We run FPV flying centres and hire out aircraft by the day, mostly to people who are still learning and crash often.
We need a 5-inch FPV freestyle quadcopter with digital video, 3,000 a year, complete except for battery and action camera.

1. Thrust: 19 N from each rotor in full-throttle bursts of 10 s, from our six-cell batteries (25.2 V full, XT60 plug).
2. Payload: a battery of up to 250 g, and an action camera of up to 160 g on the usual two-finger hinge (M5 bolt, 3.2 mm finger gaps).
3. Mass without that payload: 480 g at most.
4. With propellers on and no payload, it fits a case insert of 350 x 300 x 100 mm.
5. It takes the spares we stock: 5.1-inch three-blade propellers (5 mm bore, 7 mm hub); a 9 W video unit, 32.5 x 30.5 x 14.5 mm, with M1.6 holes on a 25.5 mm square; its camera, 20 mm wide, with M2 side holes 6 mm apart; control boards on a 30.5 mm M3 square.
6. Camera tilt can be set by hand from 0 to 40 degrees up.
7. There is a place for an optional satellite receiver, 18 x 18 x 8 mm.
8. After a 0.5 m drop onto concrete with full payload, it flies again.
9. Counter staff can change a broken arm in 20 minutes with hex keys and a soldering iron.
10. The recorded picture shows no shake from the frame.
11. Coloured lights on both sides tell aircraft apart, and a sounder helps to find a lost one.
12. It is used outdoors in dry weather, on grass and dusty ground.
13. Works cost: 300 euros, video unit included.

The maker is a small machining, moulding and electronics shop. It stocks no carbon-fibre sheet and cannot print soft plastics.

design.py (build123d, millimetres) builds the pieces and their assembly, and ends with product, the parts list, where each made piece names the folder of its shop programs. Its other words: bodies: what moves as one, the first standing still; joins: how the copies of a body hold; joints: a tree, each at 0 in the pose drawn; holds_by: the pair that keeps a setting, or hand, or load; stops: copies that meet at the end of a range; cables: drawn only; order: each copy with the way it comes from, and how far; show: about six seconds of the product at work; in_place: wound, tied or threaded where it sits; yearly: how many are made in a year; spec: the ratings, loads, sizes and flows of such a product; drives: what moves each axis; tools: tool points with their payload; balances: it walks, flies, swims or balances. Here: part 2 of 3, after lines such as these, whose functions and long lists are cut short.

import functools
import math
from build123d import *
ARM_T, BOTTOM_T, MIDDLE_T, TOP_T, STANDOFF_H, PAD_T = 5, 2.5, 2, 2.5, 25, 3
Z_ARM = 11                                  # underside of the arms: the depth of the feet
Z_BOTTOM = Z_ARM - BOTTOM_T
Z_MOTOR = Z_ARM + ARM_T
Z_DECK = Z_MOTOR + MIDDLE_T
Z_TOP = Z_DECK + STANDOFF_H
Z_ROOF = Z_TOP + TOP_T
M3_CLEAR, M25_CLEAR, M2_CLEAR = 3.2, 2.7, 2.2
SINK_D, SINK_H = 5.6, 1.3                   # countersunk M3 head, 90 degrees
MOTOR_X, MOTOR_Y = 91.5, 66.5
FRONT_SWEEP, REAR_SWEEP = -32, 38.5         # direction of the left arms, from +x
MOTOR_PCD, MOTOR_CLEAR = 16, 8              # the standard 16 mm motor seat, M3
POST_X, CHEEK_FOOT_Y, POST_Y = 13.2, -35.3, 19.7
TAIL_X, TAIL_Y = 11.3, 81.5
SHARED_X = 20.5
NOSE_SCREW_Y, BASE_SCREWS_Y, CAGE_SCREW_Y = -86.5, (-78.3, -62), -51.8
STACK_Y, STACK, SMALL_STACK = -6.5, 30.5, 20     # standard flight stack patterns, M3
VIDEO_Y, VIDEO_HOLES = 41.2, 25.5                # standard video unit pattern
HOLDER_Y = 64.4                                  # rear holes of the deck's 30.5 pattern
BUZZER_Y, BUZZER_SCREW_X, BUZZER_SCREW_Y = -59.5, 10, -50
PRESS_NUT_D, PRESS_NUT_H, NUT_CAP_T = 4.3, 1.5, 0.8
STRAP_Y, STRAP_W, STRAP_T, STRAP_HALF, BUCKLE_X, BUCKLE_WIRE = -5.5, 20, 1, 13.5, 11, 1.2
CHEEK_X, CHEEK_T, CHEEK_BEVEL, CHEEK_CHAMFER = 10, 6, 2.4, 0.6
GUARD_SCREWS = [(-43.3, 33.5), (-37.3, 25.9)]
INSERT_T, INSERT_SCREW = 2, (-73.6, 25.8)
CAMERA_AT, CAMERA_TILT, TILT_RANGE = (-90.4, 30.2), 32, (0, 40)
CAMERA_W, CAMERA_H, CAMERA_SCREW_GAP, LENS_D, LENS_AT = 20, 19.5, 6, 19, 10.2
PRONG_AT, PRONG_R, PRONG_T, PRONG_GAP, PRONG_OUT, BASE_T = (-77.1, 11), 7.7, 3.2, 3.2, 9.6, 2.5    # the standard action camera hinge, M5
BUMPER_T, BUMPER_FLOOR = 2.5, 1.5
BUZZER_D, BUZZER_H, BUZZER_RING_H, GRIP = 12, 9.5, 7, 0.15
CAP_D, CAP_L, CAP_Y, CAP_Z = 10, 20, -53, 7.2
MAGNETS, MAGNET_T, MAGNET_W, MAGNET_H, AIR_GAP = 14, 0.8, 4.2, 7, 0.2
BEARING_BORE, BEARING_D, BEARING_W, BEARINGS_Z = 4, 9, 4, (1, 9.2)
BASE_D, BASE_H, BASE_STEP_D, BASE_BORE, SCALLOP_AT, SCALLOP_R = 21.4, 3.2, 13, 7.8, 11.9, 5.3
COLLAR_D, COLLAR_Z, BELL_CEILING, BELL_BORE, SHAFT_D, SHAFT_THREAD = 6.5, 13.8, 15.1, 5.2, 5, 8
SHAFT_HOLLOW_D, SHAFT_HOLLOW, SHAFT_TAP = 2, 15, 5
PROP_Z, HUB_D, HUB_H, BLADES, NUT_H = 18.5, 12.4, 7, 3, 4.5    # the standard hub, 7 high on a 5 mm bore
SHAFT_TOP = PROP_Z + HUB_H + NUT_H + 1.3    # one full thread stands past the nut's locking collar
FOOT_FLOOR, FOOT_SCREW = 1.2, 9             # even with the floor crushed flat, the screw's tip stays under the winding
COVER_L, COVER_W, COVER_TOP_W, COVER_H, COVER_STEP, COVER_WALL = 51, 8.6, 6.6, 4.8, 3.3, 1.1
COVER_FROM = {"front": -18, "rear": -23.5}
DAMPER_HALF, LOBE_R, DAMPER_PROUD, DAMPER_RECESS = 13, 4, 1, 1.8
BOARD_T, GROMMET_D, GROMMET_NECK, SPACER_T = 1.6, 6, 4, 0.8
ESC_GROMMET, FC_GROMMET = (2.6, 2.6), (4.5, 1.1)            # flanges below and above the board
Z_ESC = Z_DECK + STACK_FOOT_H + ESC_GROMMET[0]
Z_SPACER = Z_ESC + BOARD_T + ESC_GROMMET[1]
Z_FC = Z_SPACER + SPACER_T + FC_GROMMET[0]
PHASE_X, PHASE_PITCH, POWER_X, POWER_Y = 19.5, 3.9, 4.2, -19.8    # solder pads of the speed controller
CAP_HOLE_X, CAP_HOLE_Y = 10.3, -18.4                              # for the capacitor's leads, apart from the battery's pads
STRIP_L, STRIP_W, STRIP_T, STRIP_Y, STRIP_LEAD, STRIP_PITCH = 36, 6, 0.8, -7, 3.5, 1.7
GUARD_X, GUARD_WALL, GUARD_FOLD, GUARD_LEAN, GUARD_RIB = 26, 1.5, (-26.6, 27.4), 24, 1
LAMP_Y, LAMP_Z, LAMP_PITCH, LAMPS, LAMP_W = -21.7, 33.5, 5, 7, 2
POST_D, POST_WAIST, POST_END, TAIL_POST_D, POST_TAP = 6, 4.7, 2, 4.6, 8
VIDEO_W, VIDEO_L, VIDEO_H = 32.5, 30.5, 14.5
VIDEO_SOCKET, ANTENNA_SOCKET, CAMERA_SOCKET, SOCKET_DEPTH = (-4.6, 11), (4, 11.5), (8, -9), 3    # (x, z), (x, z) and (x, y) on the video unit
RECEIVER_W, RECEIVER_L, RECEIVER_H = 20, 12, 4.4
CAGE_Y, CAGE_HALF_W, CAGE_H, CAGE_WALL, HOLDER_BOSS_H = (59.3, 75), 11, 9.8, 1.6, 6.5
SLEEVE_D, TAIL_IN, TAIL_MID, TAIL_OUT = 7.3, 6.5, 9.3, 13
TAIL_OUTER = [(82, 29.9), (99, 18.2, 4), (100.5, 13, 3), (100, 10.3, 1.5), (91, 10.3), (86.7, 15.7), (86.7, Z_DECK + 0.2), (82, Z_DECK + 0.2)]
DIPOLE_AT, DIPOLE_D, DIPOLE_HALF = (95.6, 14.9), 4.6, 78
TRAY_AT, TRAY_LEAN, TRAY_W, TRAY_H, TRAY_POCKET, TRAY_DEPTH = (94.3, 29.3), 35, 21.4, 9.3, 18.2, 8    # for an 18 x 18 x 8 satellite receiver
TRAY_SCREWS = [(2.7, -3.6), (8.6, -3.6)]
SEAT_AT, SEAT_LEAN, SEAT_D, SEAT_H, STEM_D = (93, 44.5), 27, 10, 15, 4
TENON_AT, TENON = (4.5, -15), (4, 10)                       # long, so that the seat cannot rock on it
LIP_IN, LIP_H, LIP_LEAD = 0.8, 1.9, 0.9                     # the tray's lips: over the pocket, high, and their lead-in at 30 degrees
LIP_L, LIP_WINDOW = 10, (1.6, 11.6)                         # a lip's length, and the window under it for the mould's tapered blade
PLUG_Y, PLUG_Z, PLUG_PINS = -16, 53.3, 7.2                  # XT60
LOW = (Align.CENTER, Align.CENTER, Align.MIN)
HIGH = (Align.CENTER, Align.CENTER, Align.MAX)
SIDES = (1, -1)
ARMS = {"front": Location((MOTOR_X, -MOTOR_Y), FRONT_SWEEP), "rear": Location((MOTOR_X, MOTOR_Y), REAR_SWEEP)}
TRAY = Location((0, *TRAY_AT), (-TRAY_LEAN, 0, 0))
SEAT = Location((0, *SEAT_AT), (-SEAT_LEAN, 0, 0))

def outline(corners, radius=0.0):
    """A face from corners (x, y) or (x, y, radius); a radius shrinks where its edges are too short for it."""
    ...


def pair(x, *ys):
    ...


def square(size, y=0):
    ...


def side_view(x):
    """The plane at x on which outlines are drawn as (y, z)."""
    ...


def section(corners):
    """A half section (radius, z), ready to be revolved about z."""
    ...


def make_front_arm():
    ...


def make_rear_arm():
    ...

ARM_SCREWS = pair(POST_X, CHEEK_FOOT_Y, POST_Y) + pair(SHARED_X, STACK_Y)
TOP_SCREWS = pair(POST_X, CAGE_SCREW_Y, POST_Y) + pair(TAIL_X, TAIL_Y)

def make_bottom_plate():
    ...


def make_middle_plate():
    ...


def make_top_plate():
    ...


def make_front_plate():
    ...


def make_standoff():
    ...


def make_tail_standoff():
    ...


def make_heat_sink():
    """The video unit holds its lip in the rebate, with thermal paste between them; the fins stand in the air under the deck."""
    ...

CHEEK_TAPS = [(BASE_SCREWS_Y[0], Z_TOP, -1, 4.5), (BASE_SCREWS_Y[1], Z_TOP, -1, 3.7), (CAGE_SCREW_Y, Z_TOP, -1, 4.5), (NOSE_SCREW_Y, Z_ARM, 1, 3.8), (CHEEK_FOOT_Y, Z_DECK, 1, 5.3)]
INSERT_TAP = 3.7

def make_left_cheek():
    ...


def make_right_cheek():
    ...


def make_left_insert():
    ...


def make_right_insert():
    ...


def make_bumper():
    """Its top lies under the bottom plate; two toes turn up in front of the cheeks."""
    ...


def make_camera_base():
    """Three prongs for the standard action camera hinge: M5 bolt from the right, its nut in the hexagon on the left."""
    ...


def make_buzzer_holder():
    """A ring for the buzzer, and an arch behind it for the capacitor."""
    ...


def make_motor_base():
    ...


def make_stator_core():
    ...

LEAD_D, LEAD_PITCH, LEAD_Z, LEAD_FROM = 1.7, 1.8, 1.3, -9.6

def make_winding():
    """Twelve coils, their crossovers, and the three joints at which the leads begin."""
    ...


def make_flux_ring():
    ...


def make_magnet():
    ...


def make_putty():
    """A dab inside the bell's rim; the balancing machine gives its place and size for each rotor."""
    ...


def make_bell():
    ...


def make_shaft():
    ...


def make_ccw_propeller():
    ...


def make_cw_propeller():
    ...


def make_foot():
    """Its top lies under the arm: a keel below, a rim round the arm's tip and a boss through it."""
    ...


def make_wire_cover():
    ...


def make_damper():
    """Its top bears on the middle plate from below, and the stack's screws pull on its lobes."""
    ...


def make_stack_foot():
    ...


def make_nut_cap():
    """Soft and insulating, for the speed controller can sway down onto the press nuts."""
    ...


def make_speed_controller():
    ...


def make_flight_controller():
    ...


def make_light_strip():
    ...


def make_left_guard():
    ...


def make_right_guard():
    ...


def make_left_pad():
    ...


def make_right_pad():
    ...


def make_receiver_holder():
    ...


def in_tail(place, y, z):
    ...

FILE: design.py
def tail_side(hand):
    web = [(83, 35.5), in_tail(SEAT, -2, -11.8), in_tail(SEAT, 0.2, -11.8), in_tail(SEAT, 0.6, -8.3), in_tail(SEAT, 8, -8.3)]
    inner = [*web, in_tail(TRAY, 0, 0), in_tail(TRAY, 12, 0), (100, 17.8, 2), (86, 20.5), (83, 20.5)]
    with BuildPart() as part:
        extrude(side_view(TAIL_IN) * outline(inner), TAIL_MID - TAIL_IN)
        extrude(side_view(TAIL_MID) * outline(TAIL_OUTER), TAIL_OUT - TAIL_MID)
        with BuildSketch(side_view(TAIL_MID)):    # fills the nook behind the sleeve
            add(outline(inner))
            with Locations((TAIL_Y, Z_DECK + STANDOFF_H / 2)):
                Rectangle(SLEEVE_D + 0.2, STANDOFF_H, mode=Mode.INTERSECT)
        extrude(amount=TAIL_X - TAIL_MID)
        with Locations((TAIL_X, TAIL_Y, Z_DECK)):
            Cylinder(SLEEVE_D / 2, STANDOFF_H, align=LOW)
            Cylinder(TAIL_POST_D / 2, STANDOFF_H, align=LOW, mode=Mode.SUBTRACT)
        with BuildSketch(side_view(TAIL_IN)):
            with Locations([in_tail(TRAY, *at) for at in TRAY_SCREWS]):
                Circle(M25_CLEAR / 2)
            with Locations(DIPOLE_AT):
                Circle(DIPOLE_D / 2)
            with Locations((90, 18)):
                Circle(1.3 / 2)
        extrude(amount=10, mode=Mode.SUBTRACT)
        with BuildSketch(side_view(TAIL_IN)), Locations(in_tail(SEAT, *TENON_AT)):    # mortise for the antenna seat
            Rectangle(*TENON, rotation=-SEAT_LEAN)
        extrude(amount=2, mode=Mode.SUBTRACT)
        if hand < 0:
            mirror(about=Plane.YZ, mode=Mode.REPLACE)
    return part.part


def make_left_tail_side():
    return tail_side(1)


def make_right_tail_side():
    return tail_side(-1)


def make_antenna_seat():
    """A slit tube for the video antenna and two small ones for whip antennas; z is the antenna's axis, 0 at the top."""
    whips = [(x, y, -2.8) for x, y in pair(8.2, -2.4)]
    with BuildPart() as part:
        Cylinder(SEAT_D / 2, SEAT_H, align=HIGH)
        with Locations(whips):
            Cylinder(4.4 / 2, 6, align=HIGH)
        with Locations((0, -1.5, -4.5)):
            Box(15, 2, 4.3, align=HIGH)
        foot = TENON_AT[1] - TENON[1] / 2
        with Locations([(x, y, foot) for x, y in pair(TAIL_IN - 1.75, 3.75)]):
            Box(3.5, 5.5, TENON[1] + 2, align=LOW)
        with Locations([(side * TAIL_IN, *TENON_AT) for side in SIDES]):
            Box(3.8, *TENON)
        Hole(STEM_D / 2 - GRIP)
        with Locations(whips):
            Hole(1.8 / 2)
        with Locations([(0, -SEAT_D / 2, 0), *[(x, y - 2.2, z) for x, y, z in whips]]):
            Box(0.8, 4, 2 * SEAT_H, mode=Mode.SUBTRACT)
        with Locations((0, -3, 0)):
            Box(0.8, 4, 2 * SEAT_H, mode=Mode.SUBTRACT)
    return part.part


def make_tray():
    """Open tray for the optional satellite receiver, with lips that snap over it and a lug for four screws."""
    wall, middle, nose = (TRAY_W - TRAY_POCKET) / 2, TRAY_W / 2, TRAY_POCKET / 2 - LIP_IN
    lip = extrude(Plane.XZ * outline([(nose, 0), (middle, 0), (middle, LIP_H, 0.5), (nose + LIP_LEAD, LIP_H), (nose, LIP_H - LIP_LEAD / math.tan(math.radians(30)))]), LIP_L / 2, both=True)
    with BuildPart() as part:
        with BuildSketch(), Locations((0, middle)):
            RectangleRounded(TRAY_W, TRAY_W, 0.8)
        extrude(amount=TRAY_H)
        with Locations((0, middle, TRAY_H)):
            Box(TRAY_POCKET, TRAY_POCKET, TRAY_DEPTH, align=HIGH, mode=Mode.SUBTRACT)
            with PolarLocations(0, 3, 0, 270):
                add(lip)
        with Locations((0, middle, 0)), PolarLocations((TRAY_POCKET - LIP_WINDOW[0]) / 2, 3, 0, 270):    # the lips' undersides are formed through these
            Box(*LIP_WINDOW, 2 * wall, mode=Mode.SUBTRACT)
        (first, drop), (last, _) = TRAY_SCREWS
        extrude(Plane.YZ * outline([(first - 2.5, 0.2), (first - 2.5, drop - 2.5, 2.4), (last + 2.5, drop - 2.5, 2.4), (last + 2.5, 0.2)]), TAIL_IN, both=True)
        with Locations((0, (first + last) / 2, drop - 2.5)):
            Box(2, 20, 9, mode=Mode.SUBTRACT)
        with Locations(Plane.YZ), Locations(TRAY_SCREWS):
            Cylinder(2 / 2, 2 * TAIL_IN, mode=Mode.SUBTRACT)
        with Locations((0, 0, 5)):    # way for its lead
            Box(9, 2 * wall + 0.1, 4.4, mode=Mode.SUBTRACT)
    return part.part


# ---------------------------------------------------------------- Bought parts

def turned(corners):
    with BuildPart() as part:
        revolve(section(corners), Axis.Z)
    return part.part


def screw(d, length, head, key):
    """head: its flank as (radius, z), up from the shank."""
    top = head[-1][1]
    with BuildPart() as part:
        revolve(section([(0, -length), (d * 0.38, -length), (d / 2, d * 0.12 - length), *head, (0, top)]), Axis.Z)
        with BuildSketch(Plane.XY.offset(top)):
            RegularPolygon(key / 2, 6, major_radius=False)
        extrude(amount=-0.35 * d, mode=Mode.SUBTRACT)
    return part.part


@functools.cache
def make_button_screw(length):
    return screw(3, length, [(1.5, 0), (2.85, 0), (2.85, 0.25), (2.2, 1.2, 2), (1.25, 1.65)], 2)


@functools.cache
def make_sunk_screw(length):
    return screw(3, length, [(1.5, -SINK_H), (SINK_D / 2, 0)], 2)


@functools.cache
def make_cap_screw(d, length):
    head = {1.6: 3, 2: 3.8, 2.5: 4.5}[d]
    return screw(d, length, [(d / 2, 0), (head / 2, 0), (head / 2, d, 0.2), (head / 2 - 0.3, d)], 2 if d > 2 else 1.5)


@functools.cache
def make_low_screw(d, length):
    return screw(d, length, [(d / 2, 0), (d * 0.9, 0), (d * 0.9, 0.3), (d * 0.72, d * 0.42, 1), (d * 0.45, d * 0.55)], d * 0.62)


def lock_nut(d, across, hexagon, height, flange=0.0):
    with BuildPart() as part:
        with BuildSketch():
            RegularPolygon(across / 2, 6, major_radius=False)
        extrude(amount=hexagon)
        revolve(section([(0, 0), (across * 0.47, 0), (across * 0.47, height, 0.7), (0, height)]), Axis.Z)
        if flange:
            revolve(section([(0, 0), (flange / 2, 0), (flange / 2, 0.7), (across / 2 - 0.2, 1.6), (0, 1.6)]), Axis.Z)
        Hole(d / 2)
    return part.part


def make_propeller_nut():
    return lock_nut(5, 8, 3.3, NUT_H, flange=11.6)


def make_stack_nut():
    return lock_nut(3, 5.5, 2.4, 4)


def make_press_nut():
    return turned([(1.5, -PRESS_NUT_H), (PRESS_NUT_D / 2 + 0.02, -PRESS_NUT_H), (PRESS_NUT_D / 2 + 0.02, 0), (2.8, 0), (2.8, PRESS_NUT_H, 0.3), (1.5, PRESS_NUT_H)])


def make_ring(bore, outside, height):
    return turned([(bore / 2, 0), (outside / 2, 0), (outside / 2, height), (bore / 2, height)])


def make_o_ring(bore, cord):
    with BuildPart() as part:
        Torus((bore + cord) / 2, cord / 2)
    return part.part


def make_grommet(below, above):
    r, neck = GROMMET_D / 2, GROMMET_NECK / 2
    return turned([(1.52, -below), (r, -below, 0.3), (r, 0), (neck, 0), (neck, BOARD_T), (r, BOARD_T), (r, BOARD_T + above, 0.3), (1.52, BOARD_T + above)])


def make_lead_sleeve():
    with BuildPart() as part:
        with BuildSketch(side_view(-11)), Locations((0, LEAD_Z)):
            SlotOverall(2 * LEAD_PITCH + 2 * LEAD_Z - 0.2, 2 * LEAD_Z - 0.2)
            SlotOverall(2 * LEAD_PITCH + LEAD_D + 0.1, LEAD_D + 0.1, mode=Mode.SUBTRACT)
        extrude(amount=-6.8)
    return part.part


def make_camera():
    """The origin is the tilt axis, through the upper screws; the lens looks along -y."""
    middle = -CAMERA_SCREW_GAP / 2
    with BuildPart() as part:
        with Locations((0, 2.5, middle)):
            Box(CAMERA_W, 13, CAMERA_H)
        fillet(part.edges().filter_by(Axis.X), 2.5)
        chamfer(part.faces().filter_by(Axis.X).edges(), 0.8)
        barrel = [(0, 3), (LENS_D / 2, 3), (LENS_D / 2, LENS_AT - 0.8), (LENS_D / 2 - 0.8, LENS_AT), (7.6, LENS_AT), (7.3, LENS_AT - 1.2), (0, LENS_AT - 1.2)]
        revolve(Pos(Z=middle) * outline([(r, -y) for r, y in barrel]), Axis((0, 0, middle), (0, 1, 0)))
        with Locations(Plane.XZ.offset(LENS_AT - 1.6)), Locations((0, middle)), PolarLocations(LENS_D / 2 - 0.2, 2, 90):    # lugs for a filter
            Box(1.4, 6, 2.4)
        for side in SIDES:
            with Locations(side_view(side * CAMERA_W / 2)), Locations((0, 0), (0, -CAMERA_SCREW_GAP)):
                Cylinder(2 / 2, 8, mode=Mode.SUBTRACT)
        with Locations(Plane.XZ.offset(-9)), Locations((0, middle)):    # gland of its captive coax
            Cylinder(3.4 / 2, 1, align=HIGH)
    return part.part


def make_lens():
    with BuildPart() as part:
        dome = [(0, LENS_AT - 1.2), (7.2, LENS_AT - 1.2), (7.2, LENS_AT - 0.9), (3.6, LENS_AT + 0.2, 24), (1.3, LENS_AT + 0.2), (1.1, LENS_AT), (0, LENS_AT)]
        revolve(Pos(Z=-CAMERA_SCREW_GAP / 2) * outline([(c[0], -c[1], *c[2:]) for c in dome]), Axis((0, 0, -CAMERA_SCREW_GAP / 2), (0, 1, 0)))
    return part.part


def make_video_unit():
    with BuildPart() as part:
        with BuildSketch():
            RectangleRounded(VIDEO_W, VIDEO_L, 2)
        extrude(amount=VIDEO_H)
        chamfer(part.edges().group_by(Axis.Z)[-1], 0.6)
        for side in SIDES:
            with BuildSketch(side_view(side * VIDEO_W / 2)):
                for z, lean in ((3, 55), (6.6, -55)):    # vents
                    with Locations((-1, z)), GridLocations(2, 0, 10, 1):
                        Rectangle(3.2, 0.8, rotation=lean)
                with Locations((0, 9.2)):
                    Rectangle(VIDEO_L - 4, 0.3)
            extrude(amount=0.6, both=True, mode=Mode.SUBTRACT)
        with BuildSketch(side_view(-VIDEO_W / 2)), Locations((6, 11.6)):    # USB-C
            SlotOverall(8.4, 2.6)
        extrude(amount=6, mode=Mode.SUBTRACT)
        with Locations((VIDEO_SOCKET[0], -VIDEO_L / 2, VIDEO_SOCKET[1])):    # keyed six-pin socket
            Box(7.2, 2 * SOCKET_DEPTH, 2.2, mode=Mode.SUBTRACT)
            with Locations((0, 0, 1.1)):
                Box(2, 2 * SOCKET_DEPTH, 0.8, mode=Mode.SUBTRACT)
        with Locations((ANTENNA_SOCKET[0], VIDEO_L / 2, ANTENNA_SOCKET[1])), Locations(Rot(90, 0, 0)):    # coaxial socket of the antenna
            Cylinder(3.4 / 2, 3, mode=Mode.SUBTRACT)
            Cylinder(2 / 2, 1.5, align=LOW)
        with Locations((*CAMERA_SOCKET, VIDEO_H)):    # socket of the camera's coax
            Box(6, 4, 2.2, align=(Align.CENTER, Align.MIN, Align.MIN))
        with Locations(square(VIDEO_HOLES)):
            Cylinder(1.6 / 2, 4, align=LOW, mode=Mode.SUBTRACT)
    return part.part


def make_video_antenna():
    with BuildPart() as part:
        revolve(section([(0, -SEAT_H - 3), (STEM_D / 2, -SEAT_H - 3), (STEM_D / 2, 16.3), (3.2, 16.3), (3.2, 19.6), (8.4, 19.6, 0.5), (8.4, 21.6), (8.1, 21.8), (7.9, 39.5, 0.8), (0, 39.5)]), Axis.Z)
        with Locations((0, -8, 39.5)):
            Box(2.4, 0.8, 8, mode=Mode.SUBTRACT)
    return part.part


def make_dipole():
    arm_half = [(DIPOLE_D / 2 + GRIP, TAIL_OUT + 1), (1.7, 19.5), (0.8, 19.7), (0.8, DIPOLE_HALF - 12.5), (1.5, DIPOLE_HALF - 12.3), (1.5, DIPOLE_HALF, 1.2), (0, DIPOLE_HALF)]
    return turned([(c[0], -c[1], *c[2:]) for c in arm_half[::-1]] + arm_half)


def make_receiver():
    with BuildPart() as part:
        Box(RECEIVER_W, RECEIVER_L, RECEIVER_H, align=LOW)
        fillet(part.edges().filter_by(Axis.X), 1)
        with Locations((0, -RECEIVER_L / 2, RECEIVER_H / 2)):    # keyed four-pin socket
            Box(5.2, 2 * SOCKET_DEPTH, 2.2, mode=Mode.SUBTRACT)
            with Locations((0, 0, 1.1)):
                Box(2, 2 * SOCKET_DEPTH, 0.8, mode=Mode.SUBTRACT)
        with Locations((0, RECEIVER_L / 2 - 2, 1.6)):    # U.FL socket of the antenna, open from above
            Box(5, 4.2, RECEIVER_H, align=LOW, mode=Mode.SUBTRACT)
            Cylinder(2 / 2, 1.8, align=LOW)
    return part.part


def make_buzzer():
    return turned([(1, 0), (BUZZER_D / 2, 0, 0.4), (BUZZER_D / 2, BUZZER_H, 0.4), (0, BUZZER_H), (0, 1.5), (1, 1.5)])


def make_capacitor():
    r = CAP_D / 2
    return turned([(0, 0), (r, 0, 0.6), (r, CAP_L - 3.2), (r - 0.4, CAP_L - 2.5), (r, CAP_L - 1.8), (r, CAP_L, 0.6), (0, CAP_L)])


def make_buckle():
    with BuildPart() as part:
        with BuildSketch(Plane((BUCKLE_X, 0, PAD_T + STRAP_T))):
            RectangleRounded(4.6, STRAP_W + 3, 1.6)
            RectangleRounded(4.6 - 2 * BUCKLE_WIRE, STRAP_W + 3 - 2 * BUCKLE_WIRE, 0.4, mode=Mode.SUBTRACT)
        extrude(amount=BUCKLE_WIRE / 2, both=True)
        fillet(part.faces().filter_by(Plane.XY).edges(), 0.5)
    return part.part

def make_strap():
    half, top, buckle = STRAP_HALF + STRAP_T, PAD_T + STRAP_T, make_buckle()
    under = -TOP_T - STRAP_T
    with BuildPart() as part:
        with BuildSketch(Plane.XZ):
            add(outline([(-half, under), (half, under), (half, top + 1.4), (BUCKLE_X - 3, top + 1.4), (BUCKLE_X - 5, top + STRAP_T),
                         (3 - half, top + STRAP_T, 0.4), (3 - half, top, 0), (-half, top)], STRAP_T))
            with Locations((0, (PAD_T - TOP_T) / 2)):
                Rectangle(2 * STRAP_HALF, PAD_T + TOP_T, mode=Mode.SUBTRACT)
        extrude(amount=STRAP_W / 2, both=True)
        add(buckle, mode=Mode.SUBTRACT)
    return part.part


def plug_outline(width, height):
    """The keyed section of the XT60: two corners of the minus side are cut off."""
    w, h = width / 2, height / 2
    return outline([(w, -h), (w, h), (2.4 - w, h), (-w, h - 2.4), (-w, 2.4 - h), (2.4 - w, -h)], 0.6)


def make_plug():
    """Its mouth is at y = 0 and faces aft."""
    with BuildPart() as part:
        extrude(Plane.XZ * outline([(7.9, -4.1), (7.9, 4.1), (-7.9, 4.1), (-7.9, -4.1)], 0.7), 14)
        extrude(Plane.XZ.offset(12.8) * outline([(8.3, -4.4), (8.3, 4.4), (-8.3, 4.4), (-8.3, -4.4)], 1.2), 1.4)
        extrude(Plane.XZ * plug_outline(14, 6.6), 8, mode=Mode.SUBTRACT)
        with BuildSketch(Plane.XZ.offset(1)), Locations(pair(PLUG_PINS / 2, 0)):
            Circle(3.5 / 2)
        extrude(amount=7)
    return part.part


def make_plug_sheath():
    with BuildPart() as part:
        extrude(Plane.XZ.offset(14.2) * outline([(7.8, -4), (7.8, 4), (-7.8, 4), (-7.8, -4)], 2.2), 9.6)
        with Locations([(0, -y, side * 4) for y in (18.5, 20, 21.5) for side in SIDES]):
            Box(9, 0.7, 0.6, mode=Mode.SUBTRACT)
    return part.part


# ---------------------------------------------------------------- Places
DOWN = Rot(180, 0, 0)
# name, side, end, sense of rotation seen from above (1 anticlockwise), direction of one blade
ROTORS = [("front left", 1, "front", -1, 90), ("front right", -1, "front", 1, 90), ("rear right", -1, "rear", -1, -90), ("rear left", 1, "rear", 1, -90)]


def motor_place(side, end):
    """On the arm's top face, with x pointing outward along the arm."""
    y, sweep = (-MOTOR_Y, FRONT_SWEEP) if end == "front" else (MOTOR_Y, REAR_SWEEP)
    return Location((side * MOTOR_X, y, Z_MOTOR), sweep if side > 0 else 180 - sweep)


def facing(side, x, y, z):
    """For a screw whose head faces that side."""
    return Pos(x, y, z) * Rot(0, side * 90, 0)


MOTORS = [motor_place(side, end) for _, side, end, _, _ in ROTORS]
SPINS = [Location(motor.position, rotor[4] - 60) for motor, rotor in zip(MOTORS, ROTORS)]
CAMERA = Location((0, *CAMERA_AT), (-CAMERA_TILT, 0, 0))
TURN_OVER = Pos(Z=Z_MOTOR) * Rot(0, 180, 0)
STACK_POSTS = square(STACK, STACK_Y)
RECEIVER_Y = sum(CAGE_Y) / 2
STRIP_X = GUARD_X - GUARD_WALL - GUARD_RIB - STRIP_T
SEAT_OF_BOLT = MOTOR_PCD / 2 / math.sqrt(2)

# ---------------------------------------------------------------- Wiring
# sockets of the flight controller: the middle of the mouth on the board, the way it faces, and 1 on top or -1 below
SOCKETS = {"harness": ((0, 18.5), (0, 1), -1), "video": ((-4.6, 18.5), (0, 1), 1), "receiver": ((5.4, 18.5), (0, 1), 1), "buzzer": ((0, -18.5), (0, -1), -1),
           "left lights": ((19, -5), (1, 0), -1), "right lights": ((-19, -5), (-1, 0), -1), "satellite": ((19, 6), (1, 0), -1)}
ESC_SOCKET, SOCKET_H = (0, 18.5), 2.9
ESC_MOUTH = Vector(ESC_SOCKET[0], STACK_Y + ESC_SOCKET[1], Z_ESC + BOARD_T + SOCKET_H / 2)
PLUG_OUT, HARNESS_BEND = 2.5, 3             # the harness runs straight so far from each socket, and its least radius
LOOP_X, LOOP_Z = 23, 22.5                   # the light leads' loop, between the speed controller and the guard
CORE_FINISH = {"r": "#d8333c plastic", "b": "black rubber", "y": "#e8c222 plastic", "w": "white plastic"}
HARNESS = ["GND", "VBAT", "M1", "M2", "M3", "M4", "CURRENT", "GND"]    # from pin 1 of the flight controller; the speed controller's socket counts the other way
# ways of the motors' leads on the left side, from the cover to the pad: under the guard's wing and round the stack's post, the lane nearest the post first
PHASE_WAYS = {"front": [[(29, -25.8, 18.7), (23.1, -26.5, 20.2), (14.7, -29.6, 24.2), (10.8, -27.4, 26.3), (9.7, -22.8, 27.5), (12.1, -18.6, 27.4)],
                        [(27.7, -27.7, 18.6), (22.6, -28.2, 19.5), (14.7, -30.7, 22.3), (9.3, -28.3, 25.9), (7.7, -21.7, 27.5), (13.2, -14.8, 27.4)],
                        [(26.7, -29.9, 18.3), (22, -30.3, 18.9), (15.1, -30.7, 19.7), (7.6, -29.2, 26.2), (7.2, -21.5, 30.2), (12.4, -11.1, 27.5)]],
              "rear": [[(27.7, 14.8, 19.6), (22.3, 14, 21.2), (13, 15.3, 23.8), (9.6, 12.4, 26.1), (9.4, 8.1, 27.5), (12.2, 4.6, 27.5)],
                       [(26.3, 16.3, 19.7), (21.5, 15.5, 20.4), (12.8, 16.2, 22), (7.9, 13, 25.6), (8, 6.8, 28), (13.6, 1.1, 27.2)],
                       [(25.4, 17.8, 19), (19.4, 16.3, 19), (13.4, 15.7, 19.5), (6.7, 14.2, 24.7), (6.3, 9, 29.4), (11.7, -1, 28.6)]]}
# the leads from the flight controller to the frame each begin with a bow, whose slack takes up the stack's sway on its silicone
BOWS = {"video": [(VIDEO_SOCKET[0], y, z) for y, z in ((14, 34.9), (15.2, 35.3), (17.1, 36.7), (19.1, 37.1), (20.7, 36.4), (21.6, 34.9), (21.5, 31.4), (22.2, 30), (23.9, 28.9), (26.3, 28.8))],
        "receiver": [(5.4, 14.4, 35.1), (5.1, 15.9, 35.9), (4.6, 18.1, 38.6), (4.1, 20.3, 39.4), (3.7, 23, 38.5), (3.5, 25.4, 35.2), (3.2, 27.1, 34.2)],
        "buzzer": [(0, y, z) for y, z in ((-28, 30.6), (-34, 33), (-43, 36), (-53, 34.5), (-58.5, 28))]}


def cable(d, finish, *points, start=None, end=None, first="frame"):
    """A cable through points; at each it runs midway between the ways to its two neighbours."""
    points = [Vector(p) for p in points]
    legs = [(b - a).normalized() for a, b in zip(points, points[1:])]
    ways = [Vector(start or legs[0]), *[a + b for a, b in zip(legs, legs[1:])], Vector(end or legs[-1])]
    short = lambda v: [round(c, 2) for c in v]
    return {"d": d, "finish": finish, "through": [["frame" if k else first, short(p), short(w.normalized())] for k, (p, w) in enumerate(zip(points, ways))]}


def half_turn(x, y, top, bottom, way):
    """Points of a half circle at x, from the top to the bottom, that bulges that way along y."""
    r = (top - bottom) / 2
    return [(x, y + way * r * math.sin(k * math.pi / 6), bottom + r + r * math.cos(k * math.pi / 6)) for k in range(7)]


def socket_mouth(name):
    (x, y), _, face = SOCKETS[name]
    return Vector(x, STACK_Y + y, Z_FC + BOARD_T / 2 + face * (BOARD_T + SOCKET_H) / 2)


def from_socket(name, colours, *points, end=None):
    """The cores of a lead side by side from pin 1, at the socket's pitch of 1 mm."""
    _, way, face = SOCKETS[name]
    across = Vector(-way[1], way[0]) * face
    return [cable(0.8, CORE_FINISH[colour], *[Vector(p) + across * (k - (len(colours) - 1) / 2) for p in (socket_mouth(name), *points)], start=(*way, 0), end=end)
            for k, colour in enumerate(colours)]


def harness_loop():
    """It hangs in a loop behind the stack, so that the flight controller lifts off its screws while both ends are plugged in."""
    y, z, r = ESC_MOUTH.Y + PLUG_OUT, ESC_MOUTH.Z - HARNESS_BEND, HARNESS_BEND
    wide = socket_mouth("harness").Z - z
    arc = lambda middle, radius, angles: [(0, middle + radius * math.cos(a), z + radius * math.sin(a)) for a in map(math.radians, angles)]
    return [*arc(y + 3 * r - wide, wide, range(90, 0, -15)), *arc(y + 2 * r, r, range(0, -180, -30)), *arc(y, r, range(30, 91, 30)), ESC_MOUTH]


def light_core(side, k, colour):
    """One core of a light strip's lead, k from the strip's middle pad. It lies in a loop along the guard's wall, so that the guard can be held 40 mm off while it is plugged in."""
    mouth, x = socket_mouth("left lights" if side > 0 else "right lights"), side * LOOP_X
    y, low, pad = mouth.Y - k, LOOP_Z - k, LAMP_Z + k * STRIP_PITCH
    down = [(side * 21.4, y, 29.4), (x, y, 26.5), (x, y + 1.3, low + 1.6), (x, y + 4.5, low)]
    up = [(x - side * inward, y, z) for inward, (_, y, z) in zip((0, 0, 0.4, 1.2, 1.7, 1.8, 1.7), half_turn(x, 2.5, pad, low, 1)[::-1])]
    return cable(0.8, CORE_FINISH[colour], (mouth.X, y, mouth.Z), *down, *up, (side * (STRIP_X - 0.8), STRIP_Y + STRIP_LEAD, pad), start=(side, 0, 0))


def phase_lead(side, end, lane):
    """From the winding, under the cover, to its pad."""
    way, motor = (-1 if end == "front" else 1), motor_place(1, end)
    along = [(motor * Pos(u, way * (lane - 1) * LEAD_PITCH, LEAD_Z)).position for u in (LEAD_FROM, COVER_FROM[end] - COVER_L + 6, COVER_FROM[end] - COVER_L + 2)]
    pad = (PHASE_X, STACK_Y + way * (2.5 - lane) * PHASE_PITCH, Z_ESC + BOARD_T + LEAD_D / 2)
    return cable(LEAD_D, "black rubber", *[(side * x, y, z) for x, y, z in [*along, *PHASE_WAYS[end][lane], pad]])


def battery_lead(side, finish):
    low, x = Z_ESC + BOARD_T + 2.2, side * PLUG_PINS / 2
    return cable(4.2, finish, (x, PLUG_Y - 23.8, PLUG_Z), *half_turn(x, -43.5, PLUG_Z, low, -1)[1:-1], (x, -40, low), (side * POWER_X, STACK_Y + POWER_Y, low), start=(0, -1, 0), end=AFT)


def capacitor_lead(side, finish):
    """Sleeved and flexible; its bow under the speed controller takes up the stack's movement on its silicone."""
    way = [(2.5, CAP_Y + CAP_L, Z_ARM + CAP_Z), (1.8, -27.4, 18.5), (3.4, -24.4, 18.9), (6.1, -23.3, 19.9), (CAP_HOLE_X, STACK_Y + CAP_HOLE_Y, Z_ESC)]
    return cable(1.2, finish, *[(side * x, y, z) for x, y, z in way], start=AFT)


# ---------------------------------------------------------------- Lists for the product

def copies(name, *numbers):
    return [f"{name}-{n}" for n in numbers]


def of_motor(name, motor, each=1):
    return copies(name, *range(motor * each + 1, (motor + 1) * each + 1))


def propeller_of(motor):
    return f"{'CCW' if motor % 2 else 'CW'} propeller-{motor // 2 + 1}"


def thread(d, pitch, start, end, male=False):
    return {"male": male, "d": d, "pitch": pitch, "from": list(start), "to": list(end)}


def made(folder, material, finish, *threads):
    return {"folder": folder, "material": material, "finish": finish, **({"threads": list(threads)} if threads else {})}


def bought(name, material, finish, grams, *threads):
    return {"bought": name, "material": material, "finish": finish, "grams": grams, **({"threads": list(threads)} if threads else {})}


def standard(name, finish="blackened steel"):
    return {"bought": name, "finish": finish}


def sunk_screw(length):
    return bought(f"countersunk socket screw M3x{length}, 5.6 head", "bolt steel 23MnB4", "blackened steel", round(0.15 + 0.045 * length, 2), thread(3, 0.5, (0, 0, -SINK_H), (0, 0, -length), True))


def low_screw(d, pitch, length):
    name = f"button socket screw M{d}x{length}" if pitch > 0 else f"thread-forming screw for plastics {d}x{length}"
    return bought(name, "bolt steel 23MnB4", "blackened steel", round(d * d * (length + d) / 190, 2), thread(d, pitch, (0, 0, 0), (0, 0, -length), True))


def cheek_threads(side):
    across = lambda at, depth: thread(2, 0.4, (side * CHEEK_X, *at), (side * (CHEEK_X + depth), *at))
    return [*[thread(3, 0.5, (side * POST_X, y, z), (side * POST_X, y, z + way * depth)) for y, z, way, depth in CHEEK_TAPS],
            *[across(at, CHEEK_T) for at in GUARD_SCREWS], across(INSERT_SCREW, INSERT_TAP)]


def step(names, way, travel=40):
    return {"put": [names] if isinstance(names, str) else names, "from": [round(c, 3) for c in way], "travel": travel}


def group(name, first, *steps):
    return {"group": name, "steps": [{"put": [first] if isinstance(first, str) else first}, *steps]}


UP, UNDER, LEFT, RIGHT, AFT = (0, 0, 1), (0, 0, -1), (1, 0, 0), (-1, 0, 0), (0, 1, 0)
FOUR = (1, 2, 3, 4)
ANTENNA_WAY = (0, math.sin(math.radians(SEAT_LEAN)), math.cos(math.radians(SEAT_LEAN)))


def motor_steps(k):
    one = lambda name: of_motor(name, k)[0]
    outer, inner = of_motor("Bearing outer ring", k, 2), of_motor("Bearing inner ring", k, 2)
    return [group(f"rotor {k + 1}", one("Bell"), step(one("Flux ring"), UNDER), step(of_motor("Magnet", k, MAGNETS), UNDER), step(one("Shaft"), UNDER),
                  step(one("Balancing putty"), UNDER),    # the rotor is balanced to grade G6.3: 0.025 g mm at 32,000 rpm
                  step(one("Shaft O-ring"), UNDER)),
            group(f"motor {k + 1}", one("Motor base"), step([outer[1], inner[1]], UP), step([one("Stator core"), one("Winding")], UP),
                  step(f"@rotor {k + 1}", UP),    # a tube through the empty lower seat backs the upper bearing's inner ring
                  step([outer[0], inner[0]], UNDER),    # by a drift on both rings, with the shaft's end and the base's legs backed
                  step(one("Shaft washer"), UNDER), step(one("Shaft screw"), UNDER)),
            step(one("Lead sleeve"), UP),    # it is shrunk on the motor's leads and comes with them
            step(f"@motor {k + 1}", UP), step(of_motor("Motor screw", k, 2), UNDER), step(one("Foot"), UNDER), step(of_motor("Foot screw", k, 2), UNDER)]


def rotor_body(k):
    singles = ("Shaft", "Bell", "Flux ring", "Balancing putty", "Shaft O-ring", "Shaft washer", "Shaft screw", "Propeller nut")
    return [*[of_motor(name, k)[0] for name in singles], *of_motor("Magnet", k, MAGNETS), *of_motor("Bearing inner ring", k, 2), propeller_of(k)]


def motor_joins(k):
    one = lambda name: of_motor(name, k)[0]
    return [[one("Stator core"), one("Motor base"), "glue"], [one("Shaft"), one("Bell"), "press"], [one("Flux ring"), one("Bell"), "glue"], [one("Balancing putty"), one("Bell"), "glue"],
            *[[magnet, one("Flux ring"), "glue"] for magnet in of_motor("Magnet", k, MAGNETS)],
            *[[ring, one("Motor base"), "press"] for ring in of_motor("Bearing outer ring", k, 2)],
            *[[ring, one("Shaft"), "press"] for ring in of_motor("Bearing inner ring", k, 2)],    # a push fit, held between the O-ring and the screw's washer
            [one("Wire cover"), ("Front arm-1", "Front arm-2", "Rear arm-2", "Rear arm-1")[k], "glue"]]    # adhesive tape


CARBON, YELLOW, BLACK, ANODISED = "#2b2b2d plastic", "#f7c21e plastic", "#232324 plastic", "#26262a anodised"
POST_THREADS = [thread(3, 0.5, (0, 0, 0), (0, 0, POST_TAP)), thread(3, 0.5, (0, 0, STANDOFF_H), (0, 0, STANDOFF_H - POST_TAP))]
STATOR, VIDEO_CAMERA, XT60 = "wound stator 2306, 12 slots, 1900 rpm/V, 25.2 V 45 A", "digital FPV camera with lens, 20 mm wide", "XT60 plug with sheath, 60 A"
PROPELLER = "three-blade propeller 5.1 x 4.3 inch, 5 mm bore, 7 mm hub"    # the standard spare part: 19 N and 0.21 N m at 32,000 rpm
STRAP = "hook-and-loop battery strap 20 x 220 with steel buckle"    # it gets a label: after a crash, unplug at once and have the leads checked before the next flight
KV, PEAK_AMPS, CRUISE_AMPS, FULL_VOLTS = 1900, 45, 15, 25.2
TORQUE_PER_AMP = 60 / (2 * math.pi * KV)

if __name__ == "__main__":
    front_arm, rear_arm, foot, cover, sleeve = make_front_arm(), make_rear_arm(), make_foot(), make_wire_cover(), make_lead_sleeve()
    base, core, winding, bell, ring, magnet, shaft = make_motor_base(), make_stator_core(), make_winding(), make_bell(), make_flux_ring(), make_magnet(), make_shaft()
    inner_ring, outer_ring = make_ring(BEARING_BORE, 5.6, BEARING_W), make_ring(5.95, BEARING_D, BEARING_W)
    cushion, washer, spacer = make_o_ring(4, 0.8), make_ring(2.2, 5, 0.3), make_ring(3.2, GROMMET_D, SPACER_T)
    cw, ccw, propeller_nut, stack_nut, press_nut = make_cw_propeller(), make_ccw_propeller(), make_propeller_nut(), make_stack_nut(), make_press_nut()
    post, tail_post, stack_foot, nut_cap, strip = make_standoff(), make_tail_standoff(), make_stack_foot(), make_nut_cap(), make_light_strip()
    low_grommet, high_grommet, putty = make_grommet(*ESC_GROMMET), make_grommet(*FC_GROMMET), make_putty()
    assembly = Compound(children=[
        Pos(Z=Z_BOTTOM) * make_bottom_plate(),  # Bottom plate-1
        Pos(Z=Z_MOTOR) * make_middle_plate(),  # Middle plate-1
        Pos(Z=Z_TOP) * make_top_plate(),  # Top plate-1
        Pos(Z=Z_TOP) * make_front_plate(),  # Front plate-1
        *[place * ARMS["front"] * front_arm for place in (Pos(Z=Z_ARM), TURN_OVER)],  # Front arm
        *[place * ARMS["rear"] * rear_arm for place in (Pos(Z=Z_ARM), TURN_OVER)],  # Rear arm
        *[Pos(x, y, Z_DECK) * post for x, y in pair(POST_X, POST_Y)],  # Standoff
        *[Pos(x, y, Z_DECK) * tail_post for x, y in pair(TAIL_X, TAIL_Y)],  # Tail standoff
        *[Pos(x, y, Z_DECK) * press_nut for x, y in pair(SHARED_X, STACK_Y)],  # Press nut
        *[Pos(x, y, Z_DECK) * nut_cap for x, y in pair(SHARED_X, STACK_Y)],  # Nut cap
        *[Pos(x, y, Z_BOTTOM) * DOWN * make_sunk_screw(14) for x, y in ARM_SCREWS[:4]],  # Arm screw
        *[Pos(x, y, Z_BOTTOM) * DOWN * make_sunk_screw(11) for x, y in ARM_SCREWS[4:]],  # Lap screw
        *[Pos(x, y, Z_MOTOR) * DOWN * make_button_screw(8) for x, y in pair(TAIL_X, TAIL_Y)],  # Deck screw
        *[Pos(x, y, Z_ROOF) * make_sunk_screw(6) for x, y in TOP_SCREWS[:2]],  # Cage screw
        *[Pos(x, y, Z_ROOF) * make_sunk_screw(8) for x, y in TOP_SCREWS[2:]],  # Top screw
        Location() * make_left_cheek(),  # Left cheek-1
        Location() * make_right_cheek(),  # Right cheek-1
        Location() * make_left_insert(),  # Left insert-1
        Location() * make_right_insert(),  # Right insert-1
        *[facing(-side, side * (CHEEK_X - INSERT_T), *INSERT_SCREW) * make_low_screw(2, 5) for side in SIDES],  # Insert screw
        CAMERA * make_camera(),  # Camera-1
        CAMERA * make_lens(),  # Lens-1
        *[CAMERA * facing(side, side * (CHEEK_X + INSERT_T), 0, z) * make_cap_screw(2, 5) for z in (0, -CAMERA_SCREW_GAP) for side in SIDES],  # Camera screw
        Pos(Z=Z_BOTTOM) * make_bumper(),  # Bumper-1
        *[Pos(x, y, Z_BOTTOM - BUMPER_FLOOR) * DOWN * make_button_screw(7) for x, y in pair(POST_X, NOSE_SCREW_Y)],  # Nose screw
        Pos(Z=Z_ROOF) * make_camera_base(),  # Camera base-1
        *[Pos(x, y, Z_ROOF + BASE_T) * make_button_screw(8) for x, y in pair(POST_X, *BASE_SCREWS_Y)],  # Base screw
        Pos(Z=Z_ARM) * make_buzzer_holder(),  # Buzzer holder-1
        *[Pos(x, y, Z_BOTTOM) * DOWN * make_low_screw(2.2, 7) for x, y in pair(BUZZER_SCREW_X, BUZZER_SCREW_Y)],  # Buzzer screw
        Pos(0, BUZZER_Y, Z_ARM) * make_buzzer(),  # Buzzer-1
        Pos(0, CAP_Y, Z_ARM + CAP_Z) * Rot(-90, 0, 0) * make_capacitor(),  # Capacitor-1
        *[motor * Pos(Z=-ARM_T) * foot for motor in MOTORS],  # Foot
        *[motor * Pos(SEAT_OF_BOLT, side * SEAT_OF_BOLT, -ARM_T - FOOT_FLOOR) * DOWN * make_button_screw(FOOT_SCREW) for motor in MOTORS for side in SIDES],  # Foot screw
        *[motor * Pos(-SEAT_OF_BOLT, side * SEAT_OF_BOLT, -ARM_T) * DOWN * make_button_screw(8) for motor in MOTORS for side in SIDES],  # Motor screw
        *[motor * Pos(X=COVER_FROM[rotor[2]]) * cover for motor, rotor in zip(MOTORS, ROTORS)],  # Wire cover
        *[motor * sleeve for motor in MOTORS],  # Lead sleeve
        *[motor * base for motor in MOTORS],  # Motor base
        *[motor * core for motor in MOTORS],  # Stator core
        *[motor * winding for motor in MOTORS],  # Winding
        *[motor * Pos(Z=z) * outer_ring for motor in MOTORS for z in BEARINGS_Z],  # Bearing outer ring
        *[spin * Pos(Z=z) * inner_ring for spin in SPINS for z in BEARINGS_Z],  # Bearing inner ring
        *[spin * shaft for spin in SPINS],  # Shaft
        *[spin * bell for spin in SPINS],  # Bell
        *[spin * ring for spin in SPINS],  # Flux ring
        *[spin * Rot(0, 0, k * 360 / MAGNETS) * magnet for spin in SPINS for k in range(MAGNETS)],  # Magnet
        *[spin * putty for spin in SPINS],  # Balancing putty
        *[spin * Pos(Z=(BEARINGS_Z[1] + BEARING_W + COLLAR_Z) / 2) * cushion for spin in SPINS],  # Shaft O-ring
        *[spin * Pos(Z=BEARINGS_Z[0] - 0.3) * washer for spin in SPINS],  # Shaft washer
        *[spin * Pos(Z=BEARINGS_Z[0] - 0.3) * DOWN * make_cap_screw(2, 4) for spin in SPINS],  # Shaft screw
        *[spin * Pos(Z=PROP_Z) * cw for spin in SPINS[0::2]],  # CW propeller
        *[spin * Pos(Z=PROP_Z) * ccw for spin in SPINS[1::2]],  # CCW propeller
        *[spin * Pos(Z=PROP_Z + HUB_H) * propeller_nut for spin in SPINS],  # Propeller nut
        Pos(0, STACK_Y, Z_MOTOR) * make_damper(),  # Damper-1
        *[Pos(x, y, Z_DECK) * stack_foot for x, y in STACK_POSTS],  # Stack foot
        *[Pos(x, y, Z_BOTTOM - DAMPER_PROUD + DAMPER_RECESS) * DOWN * make_button_screw(30) for x, y in STACK_POSTS],  # Stack screw
        Pos(0, STACK_Y, Z_ESC) * make_speed_controller(),  # Speed controller-1
        *[Pos(x, y, Z_ESC) * low_grommet for x, y in STACK_POSTS],  # Lower grommet
        *[Pos(x, y, Z_SPACER) * spacer for x, y in STACK_POSTS],  # Stack spacer
        Pos(0, STACK_Y, Z_FC) * make_flight_controller(),  # Flight controller-1
        *[Pos(x, y, Z_FC) * high_grommet for x, y in STACK_POSTS],  # Upper grommet
        *[Pos(x, y, Z_FC + BOARD_T + FC_GROMMET[1]) * stack_nut for x, y in STACK_POSTS],  # Stack nut
        Location() * make_left_guard(),  # Left guard-1
        Location() * make_right_guard(),  # Right guard-1
        *[Plane((side * STRIP_X, STRIP_Y, LAMP_Z), x_dir=(0, 1, 0), z_dir=(side, 0, 0)).location * strip for side in SIDES],  # Light strip
        *[facing(side, side * (CHEEK_X + CHEEK_T + GUARD_WALL), *at) * make_low_screw(2, 6) for side in SIDES for at in GUARD_SCREWS],  # Guard screw
        Pos(Z=Z_ROOF) * make_left_pad(),  # Left pad-1
        Pos(Z=Z_ROOF) * make_right_pad(),  # Right pad-1
        Pos(0, STRAP_Y, Z_ROOF) * make_strap(),  # Battery strap-1
        Pos(0, STRAP_Y, Z_ROOF) * make_buckle(),  # Strap buckle-1
        Pos(0, VIDEO_Y, Z_DECK) * make_heat_sink(),  # Heat sink-1
        Pos(0, VIDEO_Y, Z_DECK) * make_video_unit(),  # Video unit-1
        *[Pos(x, y, Z_MOTOR) * DOWN * make_cap_screw(1.6, 5) for x, y in square(VIDEO_HOLES, VIDEO_Y)],  # Video screw
        Pos(0, RECEIVER_Y, Z_DECK) * make_receiver(),  # Receiver-1
        Pos(Z=Z_DECK) * make_receiver_holder(),  # Receiver holder-1
        *[Pos(x, y, Z_MOTOR) * DOWN * make_low_screw(2.5, 7) for x, y in pair(STACK / 2, HOLDER_Y)],  # Holder screw
        Location() * make_left_tail_side(),  # Left tail side-1
        Location() * make_right_tail_side(),  # Right tail side-1
        SEAT * make_antenna_seat(),  # Antenna seat-1
        TRAY * make_tray(),  # Tray-1
        *[TRAY * facing(side, side * TAIL_MID, *at) * make_cap_screw(2.5, 8) for side in SIDES for at in TRAY_SCREWS],  # Tray screw
        SEAT * make_video_antenna(),  # Video antenna-1
        SEAT * Pos(Z=-SEAT_H - 0.5) * make_o_ring(3.8, 1),  # Antenna O-ring-1
        facing(1, 0, *DIPOLE_AT) * make_dipole(),  # Dipole-1
        Pos(0, PLUG_Y, PLUG_Z) * make_plug(),  # Battery plug-1
        Pos(0, PLUG_Y, PLUG_Z) * make_plug_sheath(),  # Plug sheath-1
    ])

product = {
    "name": "5-inch FPV freestyle quadcopter",
    "yearly": 3000,
    "pieces": {
        "Bottom plate": made("bottom_plate", "phenolic laminate", CARBON),
        "Middle plate": made("middle_plate", "phenolic laminate", CARBON),
        "Top plate": made("top_plate", "phenolic laminate", CARBON),
        "Front plate": made("front_plate", "phenolic laminate", CARBON),
        "Front arm": made("front_arm", "phenolic laminate", CARBON),
        "Rear arm": made("rear_arm", "phenolic laminate", CARBON),
        "Standoff": made("standoff", "aluminium 7075-T6", ANODISED, *POST_THREADS),
        "Tail standoff": made("tail_standoff", "aluminium 7075-T6", ANODISED, *POST_THREADS),
        "Left cheek": made("left_cheek", "aluminium 7075-T6", ANODISED, *cheek_threads(1)),
        "Right cheek": made("right_cheek", "aluminium 7075-T6", ANODISED, *cheek_threads(-1)),
        "Heat sink": made("heat_sink", "aluminium 6061-T6", "aluminium"),
        "Left insert": made("left_insert", "TPU", YELLOW),
        "Right insert": made("right_insert", "TPU", YELLOW),
        "Bumper": made("bumper", "TPU", YELLOW),
        "Camera base": made("camera_base", "TPU", YELLOW),
        "Buzzer holder": made("buzzer_holder", "TPU", YELLOW),
        "Foot": made("foot", "TPU", YELLOW),
        "Receiver holder": made("receiver_holder", "TPU", YELLOW),
        "Left tail side": made("left_tail_side", "TPU", YELLOW),
        "Right tail side": made("right_tail_side", "TPU", YELLOW),
        "Antenna seat": made("antenna_seat", "TPU", YELLOW),
        "Tray": made("tray", "TPU", YELLOW),
        "Damper": made("damper", "silicone", "#f3d21c plastic"),
        "Stack foot": made("stack_foot", "silicone", "#c9c9c2 plastic"),
        "Nut cap": made("nut_cap", "silicone", "#c9c9c2 plastic"),
        "Left pad": made("left_pad", "silicone", "#38383a plastic"),
        "Right pad": made("right_pad", "silicone", "#38383a plastic"),
        "Left guard": made("left_guard", "PC-ABS", BLACK),
        "Right guard": made("right_guard", "PC-ABS", BLACK),
        "Wire cover": made("wire_cover", "PC-ABS", BLACK),
        "Motor base": made("motor_base", "aluminium 7075-T6", ANODISED, *[thread(3, 0.5, (x, y, 0), (x, y, BASE_H)) for x, y in square(2 * SEAT_OF_BOLT)]),
        "Bell": made("bell", "aluminium 7075-T6", "#4a4b4f anodised"),
        "Flux ring": made("flux_ring", "mild steel S235", "#55565a nickel"),
        "Shaft": made("shaft", "stainless steel 420", "stainless steel", thread(5, 0.8, (0, 0, SHAFT_TOP), (0, 0, SHAFT_TOP - SHAFT_THREAD), True),
                      thread(2, 0.4, (0, 0, BEARINGS_Z[0]), (0, 0, BEARINGS_Z[0] + SHAFT_TAP))),
        "Speed controller": made("speed_controller", "FR4", "#1b1b1d plastic"),
        "Flight controller": made("flight_controller", "FR4", "#1b1b1d plastic"),
        "Light strip": made("light_strip", "FR4", "white plastic"),
        "CW propeller": bought(f"{PROPELLER}, clockwise", "PC", "#8b8d91 plastic", 4.2),
        "CCW propeller": bought(f"{PROPELLER}, anticlockwise", "PC", "#8b8d91 plastic", 4.2),
        "Stator core": bought(STATOR, "electrical steel M270-35A", "#3f5a46 paint", 7.2),
        "Winding": bought(STATOR, "copper", "copper", 6.5),
        "Magnet": bought(f"arc magnet N52H {MAGNET_H} x {MAGNET_W} x {MAGNET_T}", "neodymium", "nickel", 0.18),
        "Balancing putty": bought("two-part epoxy balancing putty", "resin", "#2f6fc4 plastic", 0.01),
        "Bearing outer ring": standard("BEARING 684", "steel"),
        "Bearing inner ring": standard("BEARING 684", "steel"),
        "Shaft O-ring": standard("ORING 4x0.8", "black rubber"),    # takes up the rotor's end play; it seals nothing
        "Shaft washer": standard("ISO7089 M2", "steel"),
        "Shaft screw": standard("ISO4762 M2x4 with thread lock patch", "steel"),
        "Lead sleeve": bought("heat-shrink sleeve 5 x 7", "rubber", "black rubber", 0.05),
        "Propeller nut": bought("flanged nylon-insert lock nut M5, low", "aluminium 7075-T6", ANODISED, 0.6, thread(5, 0.8, (0, 0, 0), (0, 0, NUT_H))),
        "Press nut": bought("knurled press nut M3", "stainless steel 304", "steel", 0.3, thread(3, 0.5, (0, 0, -PRESS_NUT_H), (0, 0, PRESS_NUT_H))),
        "Stack nut": bought("nylon-insert lock nut M3, aluminium", "aluminium 7075-T6", "#8a1fb8 anodised", 0.17, thread(3, 0.5, (0, 0, 0), (0, 0, 4))),
        "Stack spacer": bought("nylon spacer 3.2 x 6 x 0.8", "PA6", BLACK, 0.02),
        "Lower grommet": bought("silicone board grommet M3 x 6.8", "silicone", "#f3d21c plastic", 0.14),
        "Upper grommet": bought("silicone board grommet M3 x 7.2", "silicone", "#f3d21c plastic", 0.15),
        "Arm screw": sunk_screw(14),

        "Lap screw": sunk_screw(11),
        "Cage screw": sunk_screw(6),
        "Top screw": sunk_screw(8),
        "Deck screw": standard("ISO7380 M3x8"),
        "Nose screw": low_screw(3, 0.5, 7),
        "Base screw": standard("ISO7380 M3x8"),
        "Motor screw": standard("ISO7380 M3x8"),
        "Foot screw": low_screw(3, 0.5, FOOT_SCREW),
        "Stack screw": standard("ISO7380 M3x30"),
        "Camera screw": standard("ISO4762 M2x5 with thread lock patch"),
        "Video screw": standard("ISO4762 M1.6x5"),
        "Insert screw": low_screw(2, 0.4, 5),
        "Guard screw": low_screw(2, 0.4, 6),
        "Buzzer screw": low_screw(2.2, -0.8, 7),
        "Holder screw": low_screw(2.5, -0.8, 7),
        "Tray screw": low_screw(2.5, -0.8, 8),
        "Camera": bought(VIDEO_CAMERA, "aluminium 6061-T6", "#2e2e30 paint", 7.3,
                         *[thread(2, 0.4, (side * CAMERA_W / 2, 0, z), (side * (CAMERA_W / 2 - 4), 0, z)) for side in SIDES for z in (0, -CAMERA_SCREW_GAP)]),
        "Lens": bought(VIDEO_CAMERA, "glass", "#44464b plastic", 1),
        "Video unit": bought("digital video transmitter 5.8 GHz, 7.4 to 26.4 V 9 W", "aluminium 6061-T6", "#303032 paint", 28,
                             *[thread(1.6, 0.35, (x, y, 0), (x, y, 4)) for x, y in square(VIDEO_HOLES)]),
        "Video antenna": bought("video antenna 5.8 GHz on a 4 mm stem", "ABS", BLACK, 3),
        "Antenna O-ring": standard("ORING 3.8x1", "black rubber"),    # keeps the antenna from pulling out; it seals nothing
        "Dipole": bought("T antenna 900 MHz", "TPE", BLACK, 3.4),
        "Receiver": bought("radio receiver 900 MHz, 5 V 0.1 A, in shrink sleeve", "PVC", BLACK, 1.5),
        "Buzzer": bought("active buzzer 12 x 9.5, 5 V 30 mA", "ABS", BLACK, 1.7),
        "Capacitor": bought("low-ESR electrolytic capacitor 1000 uF 35 V, 10 x 20, with sleeved flexible 22 AWG leads", "aluminium 3003-H14", "#1c1c1e plastic", 2.6),
        "Battery strap": bought(STRAP, "fabric", "#202022 plastic", 3),
        "Strap buckle": bought(STRAP, "stainless steel 304", "steel", 0.5),
        "Battery plug": bought(XT60, "PA6", "#fbd02a plastic", 3.6),
        "Plug sheath": bought(XT60, "PA6", "#58585b plastic", 0.9),
    },
    "bodies": {"frame": ["Bottom plate-1"], **{f"{rotor[0]} rotor": rotor_body(k) for k, rotor in enumerate(ROTORS)}, "camera": ["Camera-1", "Lens-1", *copies("Camera screw", *FOUR)]},
    # Screws in metal threads that have no patch are set with removable thread lock; the propellers and the stack have lock nuts.
    "joins": [*[join for k in range(4) for join in motor_joins(k)],
              *[[nut, "Middle plate-1", "press"] for nut in copies("Press nut", 1, 2)],
              *[[f"Nut cap-{n}", f"Press nut-{n}", "glue"] for n in (1, 2)],    # silicone adhesive
              ["Buzzer-1", "Buzzer holder-1", "press"], ["Capacitor-1", "Buzzer holder-1", "press"], ["Video antenna-1", "Antenna seat-1", "press"],
              ["Dipole-1", "Left tail side-1", "press"], ["Dipole-1", "Right tail side-1", "press"],
              ["Antenna O-ring-1", "Video antenna-1", "press"],    # stretched over the stem
              ["Lens-1", "Camera-1", "glue"], ["Left guard-1", "Standoff-1", "snap"], ["Right guard-1", "Standoff-2", "snap"], ["Battery strap-1", "Top plate-1", "tie"],
              ["Light strip-1", "Left guard-1", "glue"], ["Light strip-2", "Right guard-1", "glue"], ["Receiver-1", "Middle plate-1", "glue"],    # adhesive tape
              ["Left pad-1", "Top plate-1", "glue"], ["Right pad-1", "Top plate-1", "glue"]],    # tape with a silicone adhesive
    "joints": [*[{"name": rotor[0], "type": "hinge", "on": "frame", "moves": f"{rotor[0]} rotor", "at": list(motor.position), "axis": [0, 0, rotor[3]]} for rotor, motor in zip(ROTORS, MOTORS)],
               {"name": "camera tilt", "type": "hinge", "on": "frame", "moves": "camera", "at": [0, *CAMERA_AT], "axis": [-1, 0, 0], "range": [end - CAMERA_TILT for end in TILT_RANGE],
                "holds_by": ["Camera screw-3", "Left insert-1"]}],    # it is meant to slip under a firm hand
    "stops": [{"joint": "camera tilt", "at": end - CAMERA_TILT, "between": ["Camera screw-3", "Left insert-1"]} for end in TILT_RANGE],
    "drives": [{"joint": rotor[0], "by": [f"Stator core-{k + 1}", f"Flux ring-{k + 1}"], "rated": round(CRUISE_AMPS * TORQUE_PER_AMP, 3), "peak": round(PEAK_AMPS * TORQUE_PER_AMP, 3),
                "speed": 32000 * 6} for k, rotor in enumerate(ROTORS)],
    "tools": [{"on": "Camera base-1", "at": [0, PRONG_AT[0], Z_ROOF + PRONG_AT[1]], "payload_kg": 0.16}],    # an action camera
    "balances": True,
    # Rails. Battery 25.2 V (6 cells, 60 A lasting, 180 A in bursts): XT60, two 12 AWG leads, speed controller; two suppressors and the capacitor, on its own leads, lie across it.
    #   Speed controller: 10 V 0.1 A for its gate drivers, 3.3 V 0.1 A for its processors; four bridges of 40 V switches, 15 A lasting and 45 A for 10 s,
    #   each by three 20 AWG leads to one motor. Its processors cut the throttle back when the board is hot.
    #   Harness to the flight controller: two grounds, battery 1 A, four throttle signals, current.
    #   Flight controller: 9 V 2 A by six wires to the video unit, which feeds the camera by its coax; 5 V 2 A to both light strips (three wires each);
    #   4.5 V 1 A, by a diode from the 5 V or from USB, to the receiver (four wires), the buzzer (two) and the socket of the optional satellite receiver;
    #   from that a switched 3.3 V 1 A for the processor, barometer, log memory and wireless link, and a linear 3.3 V for the gyro alone.
    # The motors have no encoders or brakes, and there is no stop button: disarming, loss of signal or unplugging stops them.
    # The flight controller is set to disarm by itself when it senses a crash.
    # It has neither fuse nor switch; the flight controller measures voltage and current, and warns by the buzzer.
    "cables": [
        *[lead(side, CORE_FINISH[colour]) for lead in (battery_lead, capacitor_lead) for side, colour in zip(SIDES, "rb")],
        *[phase_lead(side, end, lane) for _, side, end, _, _ in ROTORS for lane in range(3)],
        *from_socket("harness", "brwwwwyb", *harness_loop(), end=(0, -1, 0)),
        *from_socket("video", "rbwwby", *BOWS["video"], (VIDEO_SOCKET[0], VIDEO_Y - VIDEO_L / 2 + SOCKET_DEPTH, Z_DECK + VIDEO_SOCKET[1]), end=AFT),
        *from_socket("receiver", "rbyw", *BOWS["receiver"], (0, 50, 34.2), (0, 56.3, 32.9), (0, 57.9, 28.1), (0, 58.2, 23), (0, 60.8, 20.6),
                     (0, RECEIVER_Y - RECEIVER_L / 2 + SOCKET_DEPTH, Z_DECK + RECEIVER_H / 2), end=AFT),
        *from_socket("buzzer", "rb", *BOWS["buzzer"], (0, BUZZER_Y, Z_ARM + BUZZER_H), end=UNDER),
        *[light_core(side, k, colour) for side in SIDES for k, colour in zip((-1, 0, 1), "ryb"[::side])],
        cable(1.8, "black rubber", (CAMERA * Pos(0, 10, -3)).position, (2, -74, 21.5), (7, -65, 26), (8.2, -54, 30), (8.2, -38, 36),
              *[(CAMERA_SOCKET[0], y, z) for y, z in ((-26, 38.6), (-18, 38.8), (6, 38.8), (13, 38.5), (24, 35), (VIDEO_Y + CAMERA_SOCKET[1], Z_DECK + VIDEO_H + 1.1))],
              start=(CAMERA * Pos(0, 1, 0)).position - CAMERA.position, end=AFT, first="camera"),
        cable(1.2, "black rubber", (SEAT * Pos(Z=-SEAT_H - 3)).position, (0.4, 81.8, 26), (1.6, 76.9, 26.7), (3, 71.3, 30.4),
              (ANTENNA_SOCKET[0], VIDEO_Y + VIDEO_L / 2, Z_DECK + ANTENNA_SOCKET[1]), start=-Vector(ANTENNA_WAY), end=(0, -1, 0)),
        cable(1.2, "black rubber", (0, DIPOLE_AT[0] - DIPOLE_D / 2, DIPOLE_AT[1]), (0, 86.3, 16.6), (0, 78.6, 21), (0, RECEIVER_Y + RECEIVER_L / 2 - 2, Z_DECK + 4), start=(0, -1, 0), end=(0, -1, 0)),
    ],
    "order": [
        {"put": ["Bottom plate-1"]}, step("Damper-1", UP), step(["Front arm-1", "Rear arm-2"], UP), step(["Rear arm-1", "Front arm-2"], UP),
        group("deck", "Middle plate-1", step(copies("Press nut", 1, 2), UP), step(copies("Nut cap", 1, 2), UP), step(copies("Stack foot", *FOUR), UP)),
        step("@deck", UP), step(copies("Lap screw", 1, 2), UNDER),
        step(copies("Standoff", 1, 2) + copies("Tail standoff", 1, 2), UP), step(copies("Arm screw", 3, 4) + copies("Deck screw", 1, 2), UNDER),
        step(copies("Stack screw", *FOUR), UNDER),
        group("buzzer", "Buzzer holder-1", step("Buzzer-1", UP), step("Capacitor-1", AFT)),
        group("speed controller", "Speed controller-1", step(copies("Lower grommet", *FOUR), UP)),
        # The capacitor's leads and the battery's are soldered to the board on the bench; board and holder then come down together.
        step(["@speed controller", "@buzzer"], UP), step(copies("Buzzer screw", 1, 2), UNDER),
        group("left cheek", "Left cheek-1", step("Left insert-1", RIGHT), step("Insert screw-1", RIGHT)),
        group("right cheek", "Right cheek-1", step("Right insert-1", LEFT), step("Insert screw-2", LEFT)),
